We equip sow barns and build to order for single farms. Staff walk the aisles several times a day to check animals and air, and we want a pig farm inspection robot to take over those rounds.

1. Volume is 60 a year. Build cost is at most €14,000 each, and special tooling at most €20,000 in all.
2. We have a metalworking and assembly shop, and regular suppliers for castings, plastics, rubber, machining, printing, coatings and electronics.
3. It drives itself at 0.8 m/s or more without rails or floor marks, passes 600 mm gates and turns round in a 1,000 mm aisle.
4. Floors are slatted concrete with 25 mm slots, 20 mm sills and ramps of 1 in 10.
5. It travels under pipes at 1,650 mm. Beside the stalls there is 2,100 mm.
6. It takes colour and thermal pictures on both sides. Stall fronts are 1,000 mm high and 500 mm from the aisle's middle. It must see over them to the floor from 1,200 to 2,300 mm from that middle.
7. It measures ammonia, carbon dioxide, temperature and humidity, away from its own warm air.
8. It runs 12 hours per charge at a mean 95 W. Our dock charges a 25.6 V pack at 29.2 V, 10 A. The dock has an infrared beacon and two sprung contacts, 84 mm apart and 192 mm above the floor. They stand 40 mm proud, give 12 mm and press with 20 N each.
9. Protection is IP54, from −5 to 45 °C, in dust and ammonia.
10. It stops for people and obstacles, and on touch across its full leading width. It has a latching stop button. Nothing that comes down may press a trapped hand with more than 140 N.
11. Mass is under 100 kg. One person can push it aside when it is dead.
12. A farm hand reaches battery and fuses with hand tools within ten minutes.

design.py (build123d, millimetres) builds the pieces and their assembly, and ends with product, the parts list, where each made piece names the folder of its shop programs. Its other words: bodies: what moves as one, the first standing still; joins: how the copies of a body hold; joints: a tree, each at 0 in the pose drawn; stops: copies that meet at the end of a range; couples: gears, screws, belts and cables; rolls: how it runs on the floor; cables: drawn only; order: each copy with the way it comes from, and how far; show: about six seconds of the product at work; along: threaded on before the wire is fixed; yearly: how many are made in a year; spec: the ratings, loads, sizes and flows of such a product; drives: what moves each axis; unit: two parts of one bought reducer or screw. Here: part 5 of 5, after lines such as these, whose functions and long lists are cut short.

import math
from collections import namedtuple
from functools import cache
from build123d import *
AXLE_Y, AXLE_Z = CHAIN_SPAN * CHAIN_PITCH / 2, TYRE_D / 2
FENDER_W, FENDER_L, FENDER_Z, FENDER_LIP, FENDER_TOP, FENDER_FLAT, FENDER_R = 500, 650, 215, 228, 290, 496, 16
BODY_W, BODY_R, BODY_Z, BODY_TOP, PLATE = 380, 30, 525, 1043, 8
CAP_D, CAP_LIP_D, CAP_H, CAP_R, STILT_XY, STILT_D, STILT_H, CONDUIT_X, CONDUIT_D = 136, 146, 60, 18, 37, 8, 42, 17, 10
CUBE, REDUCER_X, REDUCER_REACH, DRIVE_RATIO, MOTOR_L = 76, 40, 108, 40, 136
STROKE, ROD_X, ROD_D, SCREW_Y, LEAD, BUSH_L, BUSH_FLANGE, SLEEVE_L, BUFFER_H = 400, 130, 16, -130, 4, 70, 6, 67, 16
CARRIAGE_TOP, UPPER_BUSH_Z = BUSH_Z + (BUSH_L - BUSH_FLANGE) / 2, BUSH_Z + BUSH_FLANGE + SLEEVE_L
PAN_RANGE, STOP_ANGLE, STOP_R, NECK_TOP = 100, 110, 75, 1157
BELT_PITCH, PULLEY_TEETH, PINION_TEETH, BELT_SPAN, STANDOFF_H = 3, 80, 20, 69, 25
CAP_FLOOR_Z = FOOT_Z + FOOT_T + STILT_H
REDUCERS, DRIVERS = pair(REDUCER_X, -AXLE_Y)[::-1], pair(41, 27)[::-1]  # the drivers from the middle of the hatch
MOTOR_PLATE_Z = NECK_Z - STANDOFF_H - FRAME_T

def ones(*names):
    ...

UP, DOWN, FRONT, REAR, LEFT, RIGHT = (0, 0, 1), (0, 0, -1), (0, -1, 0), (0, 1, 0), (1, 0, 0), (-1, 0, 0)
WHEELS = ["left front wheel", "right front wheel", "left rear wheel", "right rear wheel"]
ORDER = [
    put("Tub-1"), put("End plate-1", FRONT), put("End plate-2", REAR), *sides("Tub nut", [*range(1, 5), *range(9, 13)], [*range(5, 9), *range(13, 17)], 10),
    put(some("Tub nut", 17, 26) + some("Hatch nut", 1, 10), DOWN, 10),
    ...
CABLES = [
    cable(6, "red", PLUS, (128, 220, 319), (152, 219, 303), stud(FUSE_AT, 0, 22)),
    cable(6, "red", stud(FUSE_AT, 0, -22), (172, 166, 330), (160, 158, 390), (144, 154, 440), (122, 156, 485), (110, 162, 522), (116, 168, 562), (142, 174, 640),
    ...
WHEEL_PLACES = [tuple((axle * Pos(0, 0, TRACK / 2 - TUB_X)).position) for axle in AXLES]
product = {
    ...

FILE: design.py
    "joints": [
        *({"name": name, "type": "hinge", "on": "base", "moves": name, "at": at, "axis": LEFT} for name, at in zip(WHEELS, WHEEL_PLACES)),
        *({"name": name, "type": "hinge", "on": "base", "moves": name, "at": [x, y + REDUCER_REACH, AXLE_Z], "axis": REAR}
          for name, (x, y) in zip(("left rotor", "right rotor"), REDUCERS)),
        {"name": "lift", "type": "slide", "on": "base", "moves": "mast", "at": [0, 0, CARRIAGE_TOP], "axis": UP, "range": [0, STROKE]},
        {"name": "lift screw", "type": "hinge", "on": "base", "moves": "lift screw", "at": [0, SCREW_Y, BODY_Z], "axis": UP},
        {"name": "pan", "type": "hinge", "on": "mast", "moves": "head", "at": [0, 0, NECK_TOP], "axis": UP, "range": [-PAN_RANGE, PAN_RANGE]},
        {"name": "pan rotor", "type": "hinge", "on": "mast", "moves": "pan rotor", "at": [0, BELT_SPAN, MOTOR_PLATE_Z], "axis": UP}],
    # the lift's travel ends at the inductive switches, just short of these buffers; the pan has buffered stops just past its range
    "stops": [{"joint": "lift", "at": 0, "between": ["Ball bushing-1", "Lift buffer-1"]},
              {"joint": "lift", "at": STROKE, "between": ["Ball bushing-3", "Lift buffer-3"]}],
    "couples": [
        *({"follows": WHEELS[k + 1], "drive": WHEELS[k - 1], "between": [f"Sprocket-{k + 2}", f"Sprocket-{k}"], "belt": f"Chain-{k}"} for k in (1, 2)),
        *({"follows": name, "drive": WHEELS[k - 1], "ratio": side * DRIVE_RATIO, "between": [f"Reducer input-{k}", f"Reducer output-{k}"], "unit": True}
          for k, name, side in ((1, "left rotor", 1), (2, "right rotor", -1))),
        {"follows": "lift screw", "drive": "lift", "ratio": -360 / LEAD, "between": ["Lead screw-1", "Lead nut-1"], "unit": True},
        {"follows": "pan rotor", "drive": "pan", "between": ["Pan pinion-1", "Pan pulley-1"], "belt": "Pan belt-1"}],
    "drives": [
        *({"joint": WHEELS[k - 1], "by": [f"Drive motor-{k}", f"Drive motor shaft-{k}"], "rated": 38, "peak": 76, "speed": 450, "brake": True} for k in (1, 2)),
        {"joint": "lift", "by": ones("Lift motor", "Lift motor shaft"), "rated": 160, "peak": 450, "speed": 50},
        {"joint": "pan", "by": ones("Pan motor", "Pan motor shaft"), "rated": 2.4, "peak": 2.5, "speed": 60}],
    # it also steers, by the difference of its two sides' speeds
    "rolls": {"along": FRONT, "wheels": [[name, f"Tyre-{k}"] for k, name in enumerate(WHEELS, 1)]},
    "cables": CABLES,
    "order": ORDER,
    "show": [{"move": {"roll": 600}, "seconds": 1.5}, {"move": {"lift": STROKE}, "seconds": 1.5}, {"move": {"pan": 90}, "seconds": 1},
             {"move": {"pan": -90}, "seconds": 1.5},
             {"move": {"pan": 0, "lift": 0}, "seconds": 1.5}],
    "spec": {"grams": 89000,
             "size": [FENDER_W, None, CAP_FLOOR_Z + CAP_H], "volts": 25.6, "watts": 95, "run_hours": 12, "ip": 54, "celsius": [-5, 45]}}
